Hi, I'd like us to add a four-wire push-in feed-through terminal block: a slice that clips on a cabinet rail and joins four wires at one potential. Panel builders wire thousands of these and want to push solid or ferruled wires in from above without a tool. They free a wire, or admit fine strands, with the 0.6 x 3.5 mm screwdriver they already carry, at 30 N or less. Nothing may drop out into the cabinet. We'd make about 2 million a year, and it's a cheap product, so cost matters a lot.

It's rated for 4 mm² but takes 0.2 to 6 mm² (0.5 to 2.8 mm across, gauge A4 of IEC 60947-7-1), stripped 10 to 12 mm. A 4 mm² wire has to hold against a 60 N pull. Total current is 32 A with at most 45 K rise, and 480 A for one second in a fault. Insulation is for 800 V, 8 kV impulse, category III, pollution degree 3. Plastics must be V-0, and a finished row must reach IP20.

It sits on a 35 mm top-hat rail to IEC 60715, with lips 1 or 1.5 mm thick. Blocks stand at 6.2 mm pitch, because our comb jumpers do. Each block takes two jumpers side by side, 4.1 mm apart. A jumper's leg springs into a 2 x 1.2 mm opening in the live metal, 11.9 mm below the deck its head sits on. It should also take our 9.4 mm marker on top, 6 mm markers at both ends and a 2 mm test probe. Keep it under 85 mm long, 42 mm off the panel on a 7.5 mm rail, and 15 g. We can make an end cover to suit.

## Design

**What 6.2 mm leaves room for**

The pitch decides most of this block. IEC 60664-1 asks for about 8 mm through air and 10 mm along surfaces at this voltage and pollution degree. The fault current sets the copper: at 120 A/mm² for one second, 480 A needs 4 mm².

Four clamps can stand in a row or on two tiers. One clamp with its copper and funnel is 19.9 mm high. A second tier would lift the block from 36.5 to about 56 mm off the panel, over the 42 mm limit. So the clamps stand in a row, with spring posts 12.2 and 23.7 mm each side of the middle, and the block is 77 mm long.

A closed housing in two halves would need a second wall. The single back wall is 0.7 mm thick and leaves 5.5 mm. Another 0.7 mm would leave 4.8 mm, too little for the 5.3 mm wide copper. I leave one side open and let the closed back of the next block cover it. The last block needs the end cover, for which there are four 2 mm peg holes.

**Copper that runs on past its own contacts**

Each wire needs an upright contact, and the copper must continue past the inner pair to the outer pair. Lancing a 3.2 mm wide contact from a 5.3 x 1 mm strip would leave 2.1 mm², about half of what the fault needs. Instead the current bar is a U whose full-width ends are the inner uprights. Two L-shaped extensions lap under it, step up by one thickness and carry the outer uprights. A pip in each extension sits in a hole in the bar, and the laps are laser-welded.

All three pieces are tinned copper ETP. The least through section, beside the jumper openings, is 5.3 − 1.2 = 4.1 mm²: 7.8 A/mm² at 32 A and 117 A/mm² in the fault. The contact noses are only 3.2 mm², so they see 150 A/mm² over about 1.5 mm. That is over 120 A/mm² and stays open: full-width copper lies right behind, but the noses' heating has to be worked out, and the noses widened if they get too hot.

**A spring held between copper faces**

A spring braced on plastic alone would lose force as the plastic creeps. Here each spring loops over a housing post, and both legs bear on copper. Its tongue presses on the contact. Its other leg bears on the back of the neighbouring upright, or on a small tab lanced from the bar for the inner clamps. Only the loop rests on a plastic seat, with an estimated 2 to 3 N.

The tongue slopes down toward the wire, so a pull on the wire swings it tighter. The strip is hard 301 stainless, 0.28 x 5 mm. At the same swing, surface strain grows with thickness, so 0.4 mm strip would be strained 1.4 times as much, and 0.28 mm already works at its limit. The tongue narrows to 2.8 mm, and the fixed leg has windows, to spread the bending along the strip. The loop is formed 5 degrees wide to give preload. A sloping finger in the housing stops a wire from overbending the tongue.

**Freeing a wire without touching live metal**

A bare slot for the screwdriver would be cheaper, but it puts the blade on the live spring. A captive button in each clamp keeps plastic between them. It travels 3.4 mm until its head lands on a shoulder in the shaft, and its nose swings the tongue about 28 degrees. Two barbed cheeks straddle the tongue and catch under the chamber's ceiling, so the button stays in even when a wire holds the spring down. The spring itself returns it.

**Gripping both rail lips**

A separate metal foot would add a piece and a step 2 million times a year. I mould a rigid hook on the right and a sprung latch on the left, carried on two legs under 1 mm thick at their slimmest. The free recess is 35.2 mm at the seat and 34.4 mm lower down, so a 35 mm rail spreads it by 0.4 mm with thin lips or 0.6 mm with thick ones and stays gripped. A notch at the outer end takes a screwdriver to free it.

**Openings from above, distance below**

Each funnel is 6 mm across and leads to a throat of 3.65 x 3.2 mm at its narrowest. The wire stops on the copper. Long ribs and grooves between the copper and the foot lengthen the surface path, with a 2 mm deep groove in the back near the latch. The jumper deck is lowered, with its two shafts over the openings in the bar.

**Making millions of each**

The housing is injection-moulded in PA6 V0. The mould parts at the open side, and one slide forms all the top openings. This asks for 0.5 degrees of draft, thin ribs, cored thick places and wire pockets no wider than their throats. The buttons are moulded in the same material, parting along the stem, with a slide for the screwdriver recess.

Bar and extensions come from progressive dies, in the same strip with 0.8 mm inner radii. The springs are stamped and then formed on a multi-slide, with inner radii of 1.2 mm or more. The block contains no bought components.

**Order of assembly**

The extensions are welded to the bar first, away from the plastic. The buttons go down their shafts slightly tilted until the barbs snap in. The welded bar is pressed in from the open side, where crush ribs grip it with 0.2 mm of interference. The springs go in last, squeezed, and are trapped once their tongues rise onto the uprights.

**Check against the brief**

- **Size:** met. 77 mm long against 85, 6.2 mm pitch, and at most 36.9 mm off the panel against 42, with a button at the top of its play.
- **Mass:** met, at about 13 g against 15.
- **Wire range:** the throat passes 2.8 mm and gauge A4, 3.6 x 3.1 mm. Opening the clamp by an estimated 3.1 mm is to be tested, as is pushing in without a tool. The gauge needs 3.6 mm there, so a wider swing has to be worked out.
- **Strip length:** 12 mm is met. With 4 mm insulation, the funnel stops the wire's insulation about 11.8 mm above the copper. A 10 mm strip therefore ends barely past the spring's edge, and thicker insulation leaves less. This is a weak spot, to be tested. The funnel must reach lower, or the buyer be asked for a longer strip.
- **60 N pull:** to be tested. The estimate is 84 to 111 N, if the edge bites.
- **Release at 30 N:** to be tested, estimated at 20 N. At full stroke the spring is estimated to pass its yield point slightly and take a small set the first time, and its relaxation when hot is also open. The force left after both has to be worked out before release.
- **Nothing drops out:** met. The barbs hold the buttons, and the side walls of the wire pockets hold the springs' tongues. Crush ribs and the next block or cover hold the copper.
- **45 K rise and 480 A:** to be tested, because of the contacts, welds and narrow noses.
- **Insulation:** air distance to the rail is 15.4 − 6.3 = 9.1 mm against 8 mm, met. The surface path is met too if the grade's CTI, to be confirmed, is 600 or more. At pollution degree 3 the standard counts grooves under 1.5 mm wide as bridged, so over the latch only one groove in the open side helps, 2 mm wide and 1 mm deep: 9.1 + 2 × 1 = 11.1 mm, against 10 mm. It runs out into the foot's opening, because a path round a closed end would measure only about 9.7 mm. The end cover, still to be designed, needs a groove at least 1.5 mm wide and 1 mm deep facing the housing's own over each rail lip, because along a smooth cover the path would be only 9.1 mm.
- **V-0:** the grade is V-0, but this is to be confirmed at the button's cheeks, which are only about 0.5 mm thick along one edge.
- **IP20:** to be tested. It can hold only once a neighbour or cover closes the open side.
- **Rail:** both lip thicknesses fit. The latch reaches only about 0.7 mm behind the lip, because more would strain its legs further. Clipping on already strains them by an estimated 4.4 to 5.5%, which needs polyamide that has taken up moisture, so blocks must be conditioned or their legs slimmed. Holding force is to be tested.
- **Jumpers, markers and probe:** met on size: openings 2 x 1.2 mm, 4.1 mm apart, 29.3 − 17.4 = 11.9 mm below the deck, and marker grooves 9.4 and 6.15 mm wide. The probe hole is still about 2.1 mm at the spring.
- **Cost:** not costed, and due before release.

design.py (build123d, millimetres) builds the pieces and their assembly, and ends with product, the parts list, where each made piece names the folder of its shop programs. Its other words: bodies: what moves as one, the first standing still; joins: how the copies of a body hold; joints: a tree, each at 0 in the pose drawn; flexible: thin and springy; stops: copies that meet at the end of a range; followers: pushed along until they touch; order: each copy with the way it comes from, and how far; show: about six seconds of the product at work; stands: false if it is held, hung or bolted down; mounted: what a wall, door or bench holds; limbs: a latch, tab or flap that bends as part of its piece; yearly: how many are made in a year; spec: the ratings, loads, sizes and flows of such a product; turn: leaves its place by turning; tools: tool points with their payload.

FILE: design.py
"""Four-wire push-in feed-through terminal block, 4 mm2, 32 A, 800 V. The open side is y = 0."""
from math import cos, radians, sin, sqrt, tan

from build123d import *


# Housing
LENGTH, WIDTH, HEIGHT = 77, 6.2, 35.3
END = LENGTH / 2
DRAFT = 0.5
DEEP, SUNK, SHALLOW = 5.5, 2.4, 1.0  # depths of pockets and sunk ribs
WEB = 1.0  # between shallow pockets and the coring of the back
GROOVE = 2  # depth of the creepage groove in the back
STEP, MARK = 0.4, 0.1  # depths of steps and of ejector marks in the open side
MID = 2.85  # middle plane of bar, springs and buttons
GRIP_R, GRIP_X, GRIP_Z, GRIP_PITCH, GRIP_RIB = 20, 37.5, 17.2, 1.3, 0.3
PEG_D, PEGS = 2, [(-35.4, 17.3), (35.4, 17.3), (2, 29.9), (2, 11.1)]
MARKER_X = 5.1
DECK_X, DECK_Z, DECK_L = -4.65, 29.3, 8.1
JUMPERS, JUMPER_L, JUMPER_W = (DECK_X - 2.05, DECK_X + 2.05), 2, 1.2  # openings in the bar
TEST_X, TEST_D, TEST_Z = -10.7, 2.25, 26.2  # the draft leaves 2.1 at the spring, for a 2 mm probe

# Foot for a top-hat rail TH 35 to IEC 60715, with lips 1 or 1.5 thick. It is drawn free: the rail spreads it by 0.4 or 0.6.
SEAT_Z, RECESS, PINCH, LIP_SLOT = 6.3, 35.2, 34.4, 1.6
RAIL, HOOK_Z = RECESS / 2, SEAT_Z - LIP_SLOT
HOOK, LATCH = 16.1, 16.55  # tips
JAW = [(RAIL, SEAT_Z), (RAIL, SEAT_Z - 0.5), (PINCH / 2, SEAT_Z - 1.15), (PINCH / 2, HOOK_Z, 0.1)]  # its ramp draws a thin lip onto the seat

# Clamps: u runs outward from a clamp's post
INNER, PITCH, POST_Z, POST_D = 12.2, 11.5, 26.9, 2.1
OUTER = INNER + PITCH
CLAMPS = [(-1, OUTER), (-1, INNER), (1, INNER), (1, OUTER)]  # side, post
CEILING_Z, FLOOR_Z = 28.3, 18.7
FUNNEL_U, FUNNEL_Y, FUNNEL_D = 7.1, 2.6, 6
THROAT_U, THROAT_L, THROAT_W = 4.95, 3.65, 3.2  # at its lower end; passes gauge A4 of IEC 60947-7-1
THROAT_Z, THROAT_H = 17.6, 13.4  # open down to the bar

# Current bar and extensions
BAR_T, BAR_W, BAR_Z = 1, 5.3, 16.4
BAR_R, BAR_K = 0.8, 0.38  # inner radius and neutral fibre of the bends
BEND_Z = BAR_Z + BAR_T + BAR_R
UPRIGHT_U = 8.85  # face toward the wire
NOSE_Z, NOSE_W, SHOULDER_Z = 22.5, 3.2, 23.9
NOSE = [(0, 10, BAR_R), (1.1, -26, BAR_R), (1.6, 0, 0)]  # flat, then the bend's angle and inner radius
HEEL_U = UPRIGHT_U + BAR_T - PITCH  # copper face behind a spring's fixed leg
TAB_W, TAB_Y, TAB_Z = 1.2, -0.4, 19.9
TAB_X, TAB_L = INNER + HEEL_U - BAR_T - BAR_R, radians(90) * (BAR_R + BAR_K * BAR_T) + TAB_Z - BEND_Z
TAB = [(0, 90, BAR_R), (TAB_Z - BEND_Z, 0, 0)]
JOGGLE, JOGGLE_X, LAP_X, TAIL_X, TAIL_W = 22, 23.9, 19.4, 15.6, 4.8
JOGGLE_FLAT = (BAR_T - (2 * BAR_R + BAR_T) * (1 - cos(radians(JOGGLE)))) / sin(radians(JOGGLE))
TAIL = JOGGLE_X - TAIL_X - (2 * BAR_R + BAR_T) * sin(radians(JOGGLE)) - JOGGLE_FLAT * cos(radians(JOGGLE))
STEPPED = [(0, JOGGLE, BAR_R), (JOGGLE_FLAT, -JOGGLE, BAR_R), (TAIL, 0, 0)]
UPRIGHT = [(0, 90, BAR_R), (NOSE_Z - BEND_Z, 0, 0)]
SLOT_X, SLOT_L, SLOT_W = 3.7, 3.4, 1  # spare slot in the middle bay
NOTCHES, NOTCH_L, NOTCH = (-14.8, 0.3, 7.7, 14.8), 0.7, 0.15  # trimming notches in the bar's edges
PIP_X, PIP_D, PIP_H, PIP_HOLE = 17.8, 1.15, 0.5, 1.2  # locates an extension for welding
BITE, CRUSH_U, CRUSH_W = 0.1, 4.7, 0.4  # crush ribs on both faces of the bar

# Clamp spring, both legs from the top of its loop
SPRING_T, SPRING_W, SPRING_R, LOOP_R = 0.28, 5, 1.2, 1.35
CROWN = LOOP_R + SPRING_T / 2
SLOPE, SLOPE_L = 63, 2.1
# Both legs lose width as their moment falls, so that the whole strip bends evenly.
TAPER_L, TONGUE_W, TONGUE_L = 2.7, 2.8, 5.97
WINDOWS, WINDOW_R = [[(1.1, -1.2), (2.5, -4.3)], [(2.7, -4.7), (3.7, -8.2)]], 0.3  # in the fixed leg: width and z of their ends
PRELOAD = 5  # the loop is formed so many degrees wider than it sits
FIXED_LEG = [(0, 120, LOOP_R), (1.9, -50, SPRING_R), (1.7, 10, SPRING_R), (4.1, 0, 0)]  # only its toe bears on the copper
CLAMP_LEG = [(0, -SLOPE, LOOP_R), (SLOPE_L, 44, SPRING_R), (TONGUE_L, 0, 0)]

# Button
BUTTON_W, CHEEK, PLAY = 4.2, 0.6, 0.1
HEAD_U, STEM_U, FACE_U, BARB_U = -0.1, 2.1, 3.65, 4.9
HEAD_L, HEAD_MID, WAIST, WAIST_R = FACE_U - HEAD_U, (FACE_U + HEAD_U) / 2, 0.35, 2.5
BUTTON_TOP, BARB_Z, TIP = HEIGHT + 0.1, 28, (BARB_U, 22.3)
HEAD_Z, SKIRT_Z = 33.6, 32.1  # undersides of the head and of its skirts
PUSH_U, PUSH_Z, PUSH_R = 3.8, 25.47, 0.5  # nose on the spring
STOP_U, STOP_W = 0.85, 2.6  # shoulder that the head lands on
GATE_Z, GATE_SINK = 31.5, 0.15
TILT = 9  # of the button while its barbs pass the shaft
STROKE, SWING = 3.4, 28  # of the button and of the clamping leg


def outline(*corners, r=0):
    """A face from corners (x, z) or (x, z, radius); r rounds those without a radius of their own."""
    with BuildSketch() as face:
        with BuildLine():
            FilletPolyline([c[:2] for c in corners], radius=[(*c, r)[2] for c in corners], close=True)
        make_face()
    return face.sketch


def window(x0, x1, z0, z1, r=0):
    return outline((x0, z0), (x1, z0), (x1, z1), (x0, z1), r=r)


def sided(side, x, corners):
    """Corners measured outward from x, on the right (1) or the left (-1)."""
    return [(side * (x + u), *rest) for u, *rest in corners]


def drafted(sketch, plane, depth):
    """A prism for each face of a sketch on a plane, narrowing away from that plane."""
    prisms = []
    for face in sketch.faces():
        prism = Solid.extrude(plane * face, plane.z_dir * depth)
        walls = prism.faces().filter_by(plane, reverse=True)
        prisms.append(prism.draft(walls, plane, DRAFT if depth > 0 else -DRAFT))
    return prisms


def strip(start, heading, legs, thickness):
    """The edge of a bent strip; each leg is a flat, then a bend to the left with its inner radius."""
    at, way = Vector(start), Vector(1, 0).rotate(Axis.Z, heading)
    with BuildSketch() as edge:
        with BuildLine():
            for flat, angle, radius in legs:
                if flat:
                    at = Line(at, at + way * flat) @ 1
                if angle:
                    at = JernArc(at, way, radius + thickness / 2, angle) @ 1
                    way = way.rotate(Axis.Z, angle)
        trace(line_width=thickness)
    return edge.sketch


def end_corners(ribs):
    """One end from the top down: marker groove, shoulder and ribbed finger grip."""
    corners = [(37.1, HEIGHT, 0.5), (37.1, 34.15, 0.5), (35.8, 34.15, 0.5), (36.8, 28, 0.3), (END, 27.9, 0.4), (END, 23.3)]
    for rib in ribs:
        for rise, proud in ((GRIP_RIB, 0), (0, GRIP_RIB), (-GRIP_RIB, 0)):
            z = (4 - rib) * GRIP_PITCH + rise
            corners.append((GRIP_X + GRIP_R - sqrt(GRIP_R**2 - z**2) + proud, GRIP_Z + z))
    return corners


def housing_profile():
    marker = [(4.3, HEIGHT), (4.3, 35), (4.7, 34.7), (4.7, 33.9), (3.5, 33.9), (2.8, 33.3), (3.1, 33), (3.1, 32)]
    left, right = DECK_X - DECK_L / 2, DECK_X + DECK_L / 2
    with BuildSketch() as profile:
        add(outline(
            *end_corners(range(9)), (END, 11.2), (END, 9.2, 1.5),
            # rigid hook and rail seat
            (17.8, -0.7, 2), (HOOK, HOOK_Z - 0.15, 0.2), *JAW[::-1], (-16.2, SEAT_Z, 0.4),
            # slot behind the latch's leg, latch and its ramp
            (-15.4, 9.45, 0.5), (-16.7, 9.45, 0.5), (-17.35, 7.6, 4), *sided(-1, 0, JAW),
            (-LATCH, HOOK_Z, 0.15), (-16.6, 2.2, 4), (-18.2, 0, 1),
            # screwdriver notch and outer leg
            (-END, 0, 1.2), (-END, 3.7, 0.65), (-37.05, 3.7, 0.65), (-37.05, 1.5, 0.5), (-35, 1.5, 0.9),
            (-35, 12.8, 0.5), (-END, 12.8, 0.6), (-END, 14, 1), *sided(-1, 0, end_corners(range(1, 6)))[::-1],
            # jumper deck and marker groove
            (left - 0.4, HEIGHT, 0.3), (left - 0.05, 34, 1), (left, DECK_Z), (right, DECK_Z), (right + 0.1, 34, 1),
            (right + 0.7, HEIGHT), *sided(-1, -MARKER_X, marker), *sided(1, MARKER_X, marker)[::-1]))
        add(outline((-34.15, 12.8, 0.7), (-19.8, 12.8, 1.2), (-19.55, 9.45), (-17.65, 9.45, 0.6), (-18.05, 7.6, 4), (-18.7, 4.4, 0.8),
                    (-17.1, 3.4, 1), (-17.75, 1.2, 1.3), (-20.1, 1.2), (-20.1, 3.4), (-24.9, 3.4), (-25.2, 1.4), (-34.15, 1.4), r=0.4),
            mode=Mode.SUBTRACT)
    return profile.sketch


def ejectors():
    """Places of the ejector marks, by diameter."""
    def both(*places):
        return sided(1, 0, places) + sided(-1, 0, places)

    def each(*places):
        return [place for clamp in CLAMPS for place in sided(*clamp, places)]

    return {2.2: [(-7.5, 27.9), (-1.1, 27.9), (-7.8, 12.8)],
            1.9: each((4.5, 34.15), (FUNNEL_U, 28.5)) + both((22.1, 34.15)) + [(11.2, 34.15), (0.5, 32.6), (-1.85, 12.8)],
            1.1: both((35.65, 30.7), (34.7, 26.25), (37.75, 23.4))
            + [(34.7, 20.55), (-34.5, 21.3), (37, 13.8), (22.7, 2.3), (-37.75, 13.5), (-37.75, 3)],
            0.8: each((1.1, 22.15))
            + [(6.4, 24.4), (6.4, 19.15), (-10.5, 9.6), (0.8, 6.85), (13, 6.85), (20.25, 9.5), (26.75, 15.2), (-24.8, 13.35),
               (-15.5, 6.85), (-19.05, 9.95), (-19.2, 0.6), (16.9, 4), (36.5, 34.7)],
            0.7: both((28.65, 18.2), (34, 26.9))}


def ejector_pads():
    with BuildSketch() as pads:
        for d, places in ejectors().items():
            with Locations(places):
                Circle(d / 2 + 0.1)
    return pads.sketch


def spring_posts():
    """Each spring's post with its tail."""
    with BuildSketch() as posts:
        for side, x in CLAMPS:
            with Locations((side * (x - 0.1), POST_Z)):
                Circle(POST_D / 2)
            add(outline(*sided(side, x, [(-0.9, 26.4), (0.3, 24.3, 1), (0.3, 21.6, 0.2), (1.65, 21.6, 0.2), (1.65, 22.7, 0.4),
                                         (0.9, 22.7), (0.9, POST_Z)])))
    return posts.sketch


def deep_pockets():
    """All that is cored down to the back wall."""
    chamber = [(-2, 17), (-2, 27.6, 1.5), (-1, 28.75, 1), (1, 28.75, 1), (1.7, CEILING_Z), (5.05, CEILING_Z, 0.15), (5.05, 20.9),
               (5.9, 19.4), (5.9, FLOOR_Z), (4.65, FLOOR_Z), (2.35, 22.35, 0.3), (1.75, 22, 0.3), (4.4, 17.9), (4.4, 17)]
    upright = [(8.15, 17), (8.4, 26.4), (10.3, 26.4), (10.05, 17.7), (10.05, 17)]
    channel = [(14.4, 16.2), (14.7, 15.15, 0.4), (22.1, 15.15, 1), (24.1, 16.15, 1), (OUTER + 10.05, 16.15), (OUTER + 10.05, 17.7)]
    end = [(34.5, 34.5), (35.05, 34.5), (36, 27.3, 1.2), (37.7, 27, 0.3), (37.7, 23), (36.95, 21, 2), (36.7, 19.1, 0.4),
           (35.7, 19.45, 1.5), (34.5, 19.45, 0.4), (34.5, 23.2, 0.3), (35.4, 23.4, 0.4), (35.4, 25.9, 0.4), (34.5, 25.9)]
    with BuildSketch() as pockets:
        add(outline(*channel, *sided(-1, 0, channel)[::-1]))
        for clamp in CLAMPS:
            add(outline(*sided(*clamp, chamber)))
            add(outline(*sided(*clamp, upright)))
        for side in (-1, 1):
            add(outline(*sided(side, 0, end)))
            add(window(side * 33, side * 34.65, 24.1, 25.1))
            add(window(side * 9.4, side * 11, 17, TAB_Z + 0.2))
            add(outline(*sided(side, 0, [(10, TAB_Z + 0.2), (10.45, TAB_Z + 0.2), (10.45, 21.3), (10, 22)])), mode=Mode.SUBTRACT)
        # over and under the jumper openings
        add(window(-10, 0.4, 17, 18.6))
        add(outline(*sided(1, DECK_X, [(-0.35, 17), (-0.65, 12.3, 0.5), (0.65, 12.3, 0.5), (0.35, 17)])))
        # middle bay with its standing rib
        add(outline((1.65, 17, 0), (1.65, 19.7), (0.7, 19.7), (0.7, 28.3), (3.65, 28.3, 1.5), (3.65, 31.25), (9.2, 31.25, 0.7),
                    (9.2, 33), (11.05, 33), (11.05, 29.4), (9.4, 27.8, 2), (9.4, 21.4), (8.7, 20.3), (8.7, 17, 0), r=0.4))
        add(outline((6.2, 26.6), (6.95, 26.6), (6.95, 18.6), (5.35, 18.6), (5.35, 19.65), (6.2, 19.65), r=0.3), mode=Mode.SUBTRACT)
        # T-slot under the bar
        add(window(1.45, 5.9, 15, 17))
        add(window(-0.2, 7.55, 14.7, 15.5, 0.15))
        with Locations((1.05, 14.75), (6.4, 14.75)):
            Circle(0.35)
        # base
        add(outline((-37, 15.3, 0.5), (-23.9, 15.3), (-23.9, 13.5), (-37.9, 13.5)))
        add(outline((23.6, 15.3, 0.9), (36.6, 15.3), (37, 13), (37.75, 11.2), (37.75, 9.9, 0.8), (22.5, 2.5, 0), (22.5, 3.6),
                    (24.6, 7, 1.5), (24.6, 11.2, 2), r=0.5))
        add(outline((22.05, 14.25), (23.1, 14.25), (23.9, 11.2), (23.9, 10.15), (22.6, 10.15), (22.6, 12.9), r=0.3))
        add(outline((22.6, 9.45), (23.9, 9.45), (23.9, 7.3), (23.1, 6.3), (22.6, 6.3), r=0.3))
        add(outline((-0.55, 13.85), (0.7, 13.85), (0.15, 12.25), (-0.55, 12.25), r=0.3))
        add(window(-6.85, -5.3, 7.1, 9.45))
        add(window(6.9, 8.45, 7.1, 9.45))
        add(window(-24.2, -20.8, 0.65, 2.7, 0.4))
        add(spring_posts(), mode=Mode.SUBTRACT)
        add(ejector_pads(), mode=Mode.SUBTRACT)
    return pockets.sketch


def seat_pockets():
    """The row of pockets over the rail seat, the last running into the hook."""
    with BuildSketch() as pockets:
        add(outline((-15.2, 7.2), (-7.6, 7.2), (-7.6, 9.45), (-14.4, 9.45), r=0.3))
        add(window(-4.5, 6.15, 7.2, 9.45, 0.3))
        add(outline((9.1, 9.45), (23.9, 9.45), (23.9, 7.3), (21.8, 3.8), (21.8, 2.2), (18.2, 0.45, 1.2), (17.2, 3.5), (18.5, 4.1),
                    (18.5, 7.2, 1), (9.1, 7.2), r=0.3))
    return pockets.sketch


def shallow_pockets():
    """Grooves between the ribs that lengthen the creepage path, and coring beside the top openings."""
    with BuildSketch() as pockets:
        add(seat_pockets())
        add(outline((-19, 14.5, 0), (-14.2, 14.5), (-13.8, 15.5), (-9.15, 15.5), (-9.15, 14.15), (-19, 14.15, 0), r=0.3))
        # over the latch this groove runs out into the foot's opening, so that no creepage path passes round its end
        add(outline((-21.5, 13.55, 0), (-9.15, 13.55), (-9.15, 11.55, 1.2), (-0.55, 11.55, 0.9), (-0.55, 13.85), (14.3, 13.85),
                    (14.6, 14.25), (23.1, 14.25), (23.9, 11.2), (23.9, 10.15), (3.55, 10.15), (3.75, 11.2, 1.5), (3.4, 12.35),
                    (22.5, 12.35, 0.2), (22.5, 12.95, 0.2), (0.7, 12.95, 1.5), (0.15, 11.1), (-9.2, 11.1), (-9.7, 11.5),
                    (-21.5, 11.5, 0), r=0.3))
        add(outline((-18.8, 10.1), (0.3, 10.1), (0.3, 10.5), (-9.3, 10.5), (-9.7, 10.8), (-18.8, 10.8), r=0.15))
        add(outline((7, 15.5, 0), (13.7, 15.5), (13.7, 14.45), (7.6, 14.45), (7, 15, 0), r=0.3))
        add(outline((-10.95, 34.4), (-9.55, 34.4), (-9.55, 28.4), (-9.1, 27.5), (-9.1, 26.5, 0.2), (-9.55, 26.5, 0.2), (-9.55, 27.6),
                    (-10.1, 28.6), (-10.95, 29.3), r=0.5))
        # the end pockets are shallow beside the funnels, to keep a wall there
        for side in (-1, 1):
            add(window(side * 34.1, side * 34.7, 27.2, 34.5))
        add(ejector_pads(), mode=Mode.SUBTRACT)
    return pockets.sketch


def housing_blank():
    """The outside of the housing, cored from the back behind the shallow pockets."""
    with BuildSketch() as coring:
        add([seat_pockets(), window(-18.8, -9.15, 10.15, 13.5, 0.4), window(3.8, 21.4, 10.15, 13.6, 0.4)])
        add(window(21.7, END, 0, HEIGHT), mode=Mode.SUBTRACT)
    back = Plane.XZ.offset(-WIDTH)
    with BuildPart() as blank:
        add(drafted(housing_profile(), Plane.XZ, -WIDTH))
        add(drafted(coring.sketch, back, WIDTH - SHALLOW - WEB), mode=Mode.SUBTRACT)
        # groove across the creepage path from the next block's bar to the latch
        add(drafted(window(-23.1, -14.3, 11.5, 14.5, 0.4), back, GROOVE), mode=Mode.SUBTRACT)
        # guide rib for a jumper's head
        with BuildSketch(Plane.XZ.offset(-MID)):
            add(outline(*sided(1, DECK_X - DECK_L / 2, [(-0.5, 35.1), (0.15, 34.2), (0.25, 29), (-0.5, 29)])))
        extrude(amount=0.6, both=True)
    return blank.part


def head_section(play=0):
    """A button's head from above, waisted to leave a wall beside the funnels."""
    with BuildSketch() as head:
        Rectangle(HEAD_L + 2 * play, BUTTON_W + 2 * play)
        with GridLocations(HEAD_L + 2 * (WAIST_R - WAIST), 0, 2, 1):
            Circle(WAIST_R - play, mode=Mode.SUBTRACT)
    return head.sketch


def probe_hole(top):
    """It leads a probe onto the loop of a spring, and goes on beside the post so that a point can't land on plastic."""
    with BuildSketch() as bore:
        Circle(TEST_D / 2)
    with BuildPart() as hole:
        add(drafted(bore.sketch, Plane((TEST_X, MID, top)), TEST_Z - top))
        with BuildSketch(Plane.XZ):
            add(window(-INNER, LOOP_R - INNER, FLOOR_Z, CEILING_Z - 0.2))
        extrude(amount=WIDTH, dir=(0, 1, 0), mode=Mode.SUBTRACT)
    return hole.part


def top_openings(top=HEIGHT + 1):
    """Wire entries, button shafts, jumper shafts and the test hole, all open upward."""
    rim, stop_z, slope = FUNNEL_D / 2, HEAD_Z - STROKE, tan(radians(DRAFT))
    mouth_play = PLAY + slope * (top - CEILING_Z)
    with BuildPart() as openings:
        for side, x in CLAMPS:
            funnel = Vector(side * (x + FUNNEL_U), FUNNEL_Y)
            with BuildSketch(Plane(funnel, (0, 1, 0), (1, 0, 0))):
                add(outline((0, top), (rim, top), (rim - 0.06, 30, 1.5), (1.2, 28.6), (0, 28.6)))
            revolve(axis=Axis(funnel, (0, 0, 1)))
            # throat and wire pocket
            with BuildSketch(Plane.YZ.offset(side * (x + THROAT_U))):
                with Locations((MID, THROAT_Z + THROAT_H / 2)):
                    Trapezoid(THROAT_W + 2 * slope * THROAT_H, THROAT_H, 90 - DRAFT, rotation=180)
            extrude(amount=THROAT_L, dir=(side, 0, 0))
            # button shaft with a shoulder that ends the stroke
            add(drafted(head_section(mouth_play), Plane((side * (x + HEAD_MID), MID, top)), CEILING_Z - 0.1 - top))
            with BuildSketch(Plane.XZ.offset(-MID)):
                add(window(side * (x - 0.5), side * (x + STOP_U), POST_Z, stop_z))
            extrude(amount=STOP_W / 2, both=True, mode=Mode.SUBTRACT)
        # jumper shafts, a dip in the wall between them, and pockets for the jumper's tips
        for side in (-1, 1):
            mouth = window(DECK_X + side * 0.35, DECK_X + side * 3.8, 0.7, DEEP - 0.1, 0.6)
            add(drafted(mouth, Plane.XY.offset(top), 18.5 - top))
            tips = window(DECK_X + side * 1.05, DECK_X + side * 3.15, 1, 2 * MID - 1, 0.3)
            add(drafted(tips, Plane.XY.offset(FLOOR_Z), 12.3 - FLOOR_Z))
        with BuildSketch(Plane.YZ.offset(DECK_X)):
            add(outline((MID - 1.3, top), (MID - 1.1, DECK_Z - 1.6, 1), (MID + 1.1, DECK_Z - 1.6, 1), (MID + 1.3, top)))
        extrude(amount=1, both=True)
        add(probe_hole(top))
    return openings.part


def bar_seats():
    """Ramped seats over and under the bar: with crush ribs at each clamp, plain beside the jumper openings."""
    top = BAR_Z + BAR_T
    seats = [(-9, 1.2, BAR_Z, -1), (1, 0.8, BAR_Z, -1), (1, 0.8, top, 1)]  # middle, length, face, way to the wall
    for side, x in CLAMPS:
        under = BAR_Z - BAR_T if x == INNER else BAR_Z
        at = side * (x + CRUSH_U)
        seats += [(at, 2.4, under, -1), (at, CRUSH_W, under + BITE, -1), (at, CRUSH_W, top - BITE, 1)]
    with BuildPart() as ramps:
        for x, length, face, way in seats:
            with BuildSketch(Plane.YZ.offset(x)):
                add(outline((STEP, face + way / 2), (SUNK, face), (DEEP, face), (DEEP, face + way / 2)))
            extrude(amount=length / 2, both=True)
    return ramps.part


def make_housing():
    front, floor = Plane.XZ, Plane.XZ.offset(-DEEP)
    with BuildPart() as housing:
        add(housing_blank())
        add(drafted(deep_pockets(), front, -DEEP), mode=Mode.SUBTRACT)
        add(drafted(shallow_pockets(), front, -SHALLOW), mode=Mode.SUBTRACT)
        # the pocket over the sprung foot is less deep in front of the creepage groove
        inner_end = outline((-24.1, 15.3), (-23.9, 15.3), (-22.7, 14.5), (-18.2, 14.5), (-18.7, 14.15), (-20.4, 14.15),
                            (-19.9, 13.5), (-24.1, 13.5))
        add(drafted(inner_end, front, GROOVE - DEEP), mode=Mode.SUBTRACT)
        # sunk ribs in the middle bay and from each post to its stop finger
        with BuildSketch(floor):
            add(window(6.25, 6.9, 26, 31.5))
            add(window(6.5, 9.6, 24.1, 24.8))
            add(window(1.2, 9, 18.7, 19.5))
            for side, x in CLAMPS:
                add(window(side * (x + 1.2), side * (x + 2.3), 21.65, 22.2))
        extrude(amount=DEEP - SUNK, dir=(0, -1, 0))
        # ramped seat behind each spring's loop
        loop = -LOOP_R - SPRING_T
        with BuildSketch(Plane.XY.offset(POST_Z)):
            for clamp in CLAMPS:
                add(outline(*sided(*clamp, [(-2.2, MARK), (loop, 1), (loop, DEEP), (-2.2, DEEP)])))
        extrude(amount=0.45, both=True)
        add(bar_seats())
        add(top_openings(), mode=Mode.SUBTRACT)
        # posts step down to a hollow spigot that leads the spring on
        posts = [(side * x, POST_Z) for side, x in CLAMPS]
        with BuildSketch(front):
            for side, x in CLAMPS:
                add(window(side * (x - 1.4), side * (x + 1.4), 23.4, POST_Z + 1.35))
                add(outline(*sided(side, x, [(6.25, 27), (7.75, 27), (7.45, 18.3), (6.4, 18.3)]), r=0.45))
            with Locations(posts):
                Circle(0.9, mode=Mode.SUBTRACT)
        extrude(amount=STEP, dir=(0, 1, 0), mode=Mode.SUBTRACT)
        with Locations(front), Locations(posts):
            CounterSinkHole(0.3, 0.5, depth=1.8, counter_sink_angle=120)
        # flute between the jumper shafts
        with Locations((DECK_X, -0.1, 23.9)):
            Cylinder(0.5, 6.7, mode=Mode.SUBTRACT)
        # marks of round, sleeve and blade ejectors
        with BuildSketch(front):
            for d, places in ejectors().items():
                with Locations(places):
                    Circle(d / 2)
            with Locations(PEGS[1:3]):
                Circle(1.45)
            for blade in [(-32.6, -29.8, -0.1, 1.1), (-35.2, -34.35, 5.5, 8.4), (-13.1, -11.2, 15.6, 16), (11.2, 13.1, 15.6, 16)]:
                add(window(*blade))
            with Locations((30.4, 5.8)):
                Rectangle(3.8, 0.7, rotation=26)
        extrude(amount=MARK, dir=(0, 1, 0), mode=Mode.SUBTRACT)
        # holes for an end cover's pegs
        with BuildSketch(mode=Mode.PRIVATE) as pegs:
            with Locations(PEGS):
                Circle(PEG_D / 2)
        add(drafted(pegs.sketch, front, -DEEP), mode=Mode.SUBTRACT)
    return housing.part


def upright(post):
    """The contact upright of the clamp at a post: its middle is lanced into a nose with a lead-in."""
    face = post + UPRIGHT_U
    with BuildPart() as contact:
        with BuildSketch(Plane.XZ):
            add(strip((face - BAR_R, BAR_Z + BAR_T / 2), 0, UPRIGHT, BAR_T))
        extrude(amount=BAR_W / 2, both=True)
        with BuildSketch(Plane.XY.offset(NOSE_Z)):
            with Locations((face + BAR_T / 2, 0)):
                Rectangle(BAR_T, BAR_W)
                Rectangle(BAR_T, NOSE_W, mode=Mode.SUBTRACT)
        extrude(amount=SHOULDER_Z - NOSE_Z)
        with BuildSketch(Plane.XZ):
            add(strip((face + BAR_T / 2, NOSE_Z), 90, NOSE, BAR_T))
        extrude(amount=NOSE_W / 2, both=True)
    return contact.part


def make_current_bar():
    with BuildPart() as bar:
        with BuildSketch(Plane.XY.offset(BAR_Z)):
            add(window(0, INNER + UPRIGHT_U - BAR_R, -BAR_W / 2, BAR_W / 2))
            add(window(TAB_X, TAB_X + TAB_L, TAB_Y - TAB_W / 2, TAB_Y + TAB_W / 2), mode=Mode.SUBTRACT)
        extrude(amount=BAR_T)
        # lanced tab behind the inner spring
        with BuildSketch(Plane.XZ.offset(-TAB_Y)):
            add(strip((TAB_X, BAR_Z + BAR_T / 2), 0, TAB, BAR_T))
        extrude(amount=TAB_W / 2, both=True)
        add(upright(INNER))
        mirror(about=Plane.YZ)
        with BuildSketch(Plane.XY.offset(BAR_Z)):
            with Locations([(x, 0) for x in JUMPERS]):
                RectangleRounded(JUMPER_L, JUMPER_W, 0.3)
            with Locations((SLOT_X, 0)):
                SlotOverall(SLOT_L, SLOT_W)
            with GridLocations(2 * PIP_X, 0, 2, 1):
                Circle(PIP_HOLE / 2)
            for x in NOTCHES:
                for side in (-1, 1):
                    edge = side * BAR_W / 2
                    add(outline((x - NOTCH_L / 2, edge), (x, edge - side * NOTCH), (x + NOTCH_L / 2, edge)))
        extrude(amount=BAR_T, dir=(0, 0, 1), mode=Mode.SUBTRACT)
    return bar.part


def make_bar_extension():
    with BuildPart() as extension:
        with BuildSketch(Plane.XZ):
            add(window(JOGGLE_X, OUTER + UPRIGHT_U - BAR_R, BAR_Z, BAR_Z + BAR_T))
            add(strip((JOGGLE_X, BAR_Z + BAR_T / 2), 180, STEPPED, BAR_T))
        extrude(amount=BAR_W / 2, both=True)
        add(upright(OUTER))
        # the welded end is a little narrower
        with BuildSketch():
            for side in (-1, 1):
                add(window(TAIL_X, LAP_X, side * TAIL_W / 2, side * BAR_W))
        extrude(amount=BAR_Z, dir=(0, 0, 1), mode=Mode.SUBTRACT)
        # half-sheared pip
        with Locations((PIP_X, 0, BAR_Z + PIP_H / 2)):
            Cylinder(PIP_D / 2, PIP_H)
            with Locations((0, 0, -BAR_T)):
                Cylinder(PIP_D / 2, PIP_H, mode=Mode.SUBTRACT)
    return extension.part


def make_clamp_spring():
    top = Vector(0, CROWN)
    slope = Plane.XY.rotated((0, SLOPE, 0)).offset(LOOP_R - SPRING_T)
    with BuildPart() as spring:
        with BuildSketch(Plane.XZ):
            add(strip(top, 180, FIXED_LEG, SPRING_T))
            add(strip(top, 0, CLAMP_LEG, SPRING_T))
        extrude(amount=SPRING_W / 2, both=True)
        # the clamping leg tapers to a tongue that passes between the button's cheeks
        with BuildSketch(slope):
            add(outline((0, SPRING_W / 2), (TAPER_L, TONGUE_W / 2), (PITCH, TONGUE_W / 2), (PITCH, SPRING_W / 2)))
            mirror(about=Plane.XZ)
        extrude(amount=PITCH, dir=slope.z_dir, mode=Mode.SUBTRACT)
        # windows in the fixed leg
        with BuildSketch(Plane.YZ):
            for ends in WINDOWS:
                edge = [(width / 2, z) for width, z in ends]
                add(outline(*edge, *sided(-1, 0, edge)[::-1], r=WINDOW_R))
        extrude(amount=CROWN + SPRING_T, both=True, mode=Mode.SUBTRACT)
    return spring.part


def make_button():
    heel = (STEM_U, 27.2, 2)
    barbs, gap = Plane.YZ.offset(BARB_U), BUTTON_W / 2 - CHEEK
    with BuildPart() as button:
        # two barbed wedge cheeks that slide on the chamber's wall
        with BuildSketch(Plane.XZ):
            add(outline((STEM_U, BARB_Z), heel, (2.7, 25.75), (*TIP, 0.2), (BARB_U, BARB_Z, 0.1)))
        extrude(amount=BUTTON_W, both=True)
        add(drafted(window(-gap, gap, FLOOR_Z, HEAD_Z), barbs, -BARB_U), mode=Mode.SUBTRACT)
        # head, stem and nose; between the cheeks the stem is cut back, so that only the nose meets the spring
        with BuildSketch(Plane.XZ):
            add(outline((FACE_U, BUTTON_TOP), (HEAD_U, BUTTON_TOP), (HEAD_U, SKIRT_Z, 0.1), (STOP_U, SKIRT_Z),
                        (STEM_U, SKIRT_Z - 1), heel, (PUSH_U, PUSH_Z - PUSH_R / 2), (PUSH_U + PUSH_R, PUSH_Z), (FACE_U, 27.2)))
            with Locations((PUSH_U, PUSH_Z)):
                Circle(PUSH_R)
        extrude(amount=BUTTON_W, both=True)
        add(drafted(window(-BUTTON_W / 2, BUTTON_W / 2, FLOOR_Z, HEIGHT + 1), barbs, -WIDTH), mode=Mode.INTERSECT)
        middle = Vector(HEAD_MID, 0, BUTTON_TOP)
        with BuildSketch(Plane(middle)):
            Rectangle(HEAD_L, BUTTON_W)
            add(head_section(), mode=Mode.SUBTRACT)
        extrude(amount=BARB_Z - 0.5 - BUTTON_TOP, mode=Mode.SUBTRACT)
        # skirts straddle the shoulder and hold the head upright, so the barbs pass the shaft only as the stem bends
        with BuildSketch(Plane.XZ):
            add(window(-1, STOP_U + 3 * PLAY, BARB_Z, HEAD_Z))
        extrude(amount=gap, both=True, mode=Mode.SUBTRACT)
        # flute that keeps the gate's stub off the shaft
        with Locations((STEM_U, BUTTON_W / 2 + 1 - GATE_SINK, GATE_Z)):
            Cylinder(1, WIDTH, rotation=(0, 90, 0), mode=Mode.SUBTRACT)
        # low step along the sloping edge of each cheek
        with BuildSketch(Plane.XZ.offset(BUTTON_W / 2), Plane.XZ.offset(-BUTTON_W / 2)):
            add(outline((1, 29), (2.3, 29), (2.9, 26.2), (4.4, 22.9), (1, 22.9)))
        extrude(amount=MARK, both=True, mode=Mode.SUBTRACT)
        # cross recess and dimple for a screwdriver
        for plane in (Plane.XZ, Plane.YZ):
            with BuildSketch(Plane(middle, plane.x_dir, plane.z_dir)):
                add(outline((-0.7, 0), (-0.35, -0.5), (0.35, -0.5), (0.7, 0)))
            extrude(amount=BUTTON_W, both=True, mode=Mode.SUBTRACT)
        with Locations(middle):
            Cone(0.5, 1.2, 0.9, align=(Align.CENTER, Align.CENTER, Align.MAX), mode=Mode.SUBTRACT)
    return button.part


def place(side, x, z=0):
    return Location((side * x, MID, z), (0, 0, 90 - side * 90))


if __name__ == "__main__":
    extension, spring, button = make_bar_extension(), make_clamp_spring(), make_button()
    assembly = Compound(children=[
        Location() * make_housing(),  # Housing-1
        place(1, 0) * make_current_bar(),  # Current bar-1
        *[place(side, 0) * extension for side in (-1, 1)],  # Bar extension
        *[place(side, x, POST_Z) * spring for side, x in CLAMPS],  # Clamp spring
        *[place(side, x) * button for side, x in CLAMPS],  # Button
    ])

NUMBERED = [(n, side, x) for n, (side, x) in enumerate(CLAMPS, 1)]
CONTACTS = ["Bar extension-1", "Current bar-1", "Current bar-1", "Bar extension-2"]
LIFT = round(BARB_Z - CEILING_Z, 1)

product = {
    "name": "Four-wire push-in feed-through terminal block",
    "yearly": 2000000,
    "pieces": {
        "Housing": {"folder": "housing", "material": "PA6 V0", "finish": "#a3a3ad plastic"},
        # bar and extensions are stamped from tinned strip
        "Current bar": {"folder": "current_bar", "material": "copper ETP", "finish": "tinned copper"},
        "Bar extension": {"folder": "bar_extension", "material": "copper ETP", "finish": "tinned copper"},
        "Clamp spring": {"folder": "clamp_spring", "material": "stainless spring steel 301", "finish": "stainless steel", "flexible": True},
        "Button": {"folder": "button", "material": "PA6 V0", "finish": "#f8782a plastic"},
    },
    "bodies": {"block": ["Housing-1"], **{f"button {n}": [f"Button-{n}"] for n, _, _ in NUMBERED}},
    "joins": [
        *[[f"Bar extension-{n}", "Current bar-1", "weld"] for n in (1, 2)],  # laps laser-welded in a fixture
        ["Current bar-1", "Housing-1", "press"],  # crush ribs grip the whole welded bar, extensions too
        # each spring is put in squeezed, and is captive once its tongue has risen behind the side wall
        *[[f"Clamp spring-{n}", "Housing-1", "snap"] for n, _, _ in NUMBERED],
        *[[f"Button-{n}", "Housing-1", "snap"] for n, _, _ in NUMBERED],  # barbs under the ceiling, below which it slides freely
    ],
    "joints": [{"name": f"push {n}", "type": "slide", "on": "block", "moves": f"button {n}",
                "at": [side * (x + STEM_U), MID, HEAD_Z], "axis": [0, 0, -1], "range": [LIFT, STROKE]} for n, side, x in NUMBERED],
    "limbs": [{"name": f"clamp {n}", "of": f"Clamp spring-{n}", "box": [[0, -3, -4.5], [10, 3, 2]],
               "at": [side * x, MID, POST_Z + CROWN], "axis": [0, side, 0], "range": [0, SWING]} for n, side, x in NUMBERED],
    "followers": [{"joint": f"clamp {n}", "between": [f"clamp {n}", f"Button-{n}"], "toward": -1} for n, _, _ in NUMBERED],
    "stops": [{"joint": f"push {n}", "at": at, "between": [f"Button-{n}", "Housing-1"]} for n, _, _ in NUMBERED for at in (LIFT, STROKE)]
    + [{"joint": f"clamp {n}", "at": 0, "between": [f"clamp {n}", bar]} for n, bar in enumerate(CONTACTS, 1)],
    "order": [
        {"group": "bar", "steps": [{"put": ["Current bar-1"]},
                                   {"put": ["Bar extension-1", "Bar extension-2"], "from": [0, 0, -1], "travel": 15}]},
        {"put": ["Housing-1"]},
        *[{"put": [f"Button-{n}"], "from": [0, 0, 1], "travel": 15,
           "turn": {"at": [side * (x + FACE_U), MID, HEIGHT], "axis": [0, side, 0], "angle": TILT}} for n, side, x in NUMBERED],
        {"put": ["@bar"], "from": [0, -1, 0], "travel": 8},
        # a gripper holds each tongue down along its stop finger on the way in
        {"put": [f"Clamp spring-{n}" for n, _, _ in NUMBERED], "from": [0, -1, 0], "travel": 8},
    ],
    "show": [{"move": {"push 1": STROKE}, "seconds": 1}, {"move": {"push 1": 0, "push 2": STROKE}, "seconds": 1.2},
             {"move": {"push 2": 0, "push 3": STROKE}, "seconds": 1.2}, {"move": {"push 3": 0, "push 4": STROKE}, "seconds": 1.2},
             {"move": {"push 4": 0}, "seconds": 1}],
    "stands": False,
    "mounted": ["Housing-1"],  # on the rail
    "spec": {"size": [LENGTH, WIDTH, HEIGHT], "grams": 13, "mates": [["Housing-1", "DIN foot"]],
             "volts": 800, "amps": 32, "hz": 50, "ka": 0.48, "bil_kv": 8, "watts_lost": 1.02,
             "ip": 20,  # only once a neighbour or an end cover closes the open side
             "work": [{"drive": "push 1", "by": "hand", "out": "clamp 1", "travel": SWING}],
             "swap": {"pull": [0, 0, 1], "grip": "Housing-1", "release": "latch", "live": False, "tools": True}},
}
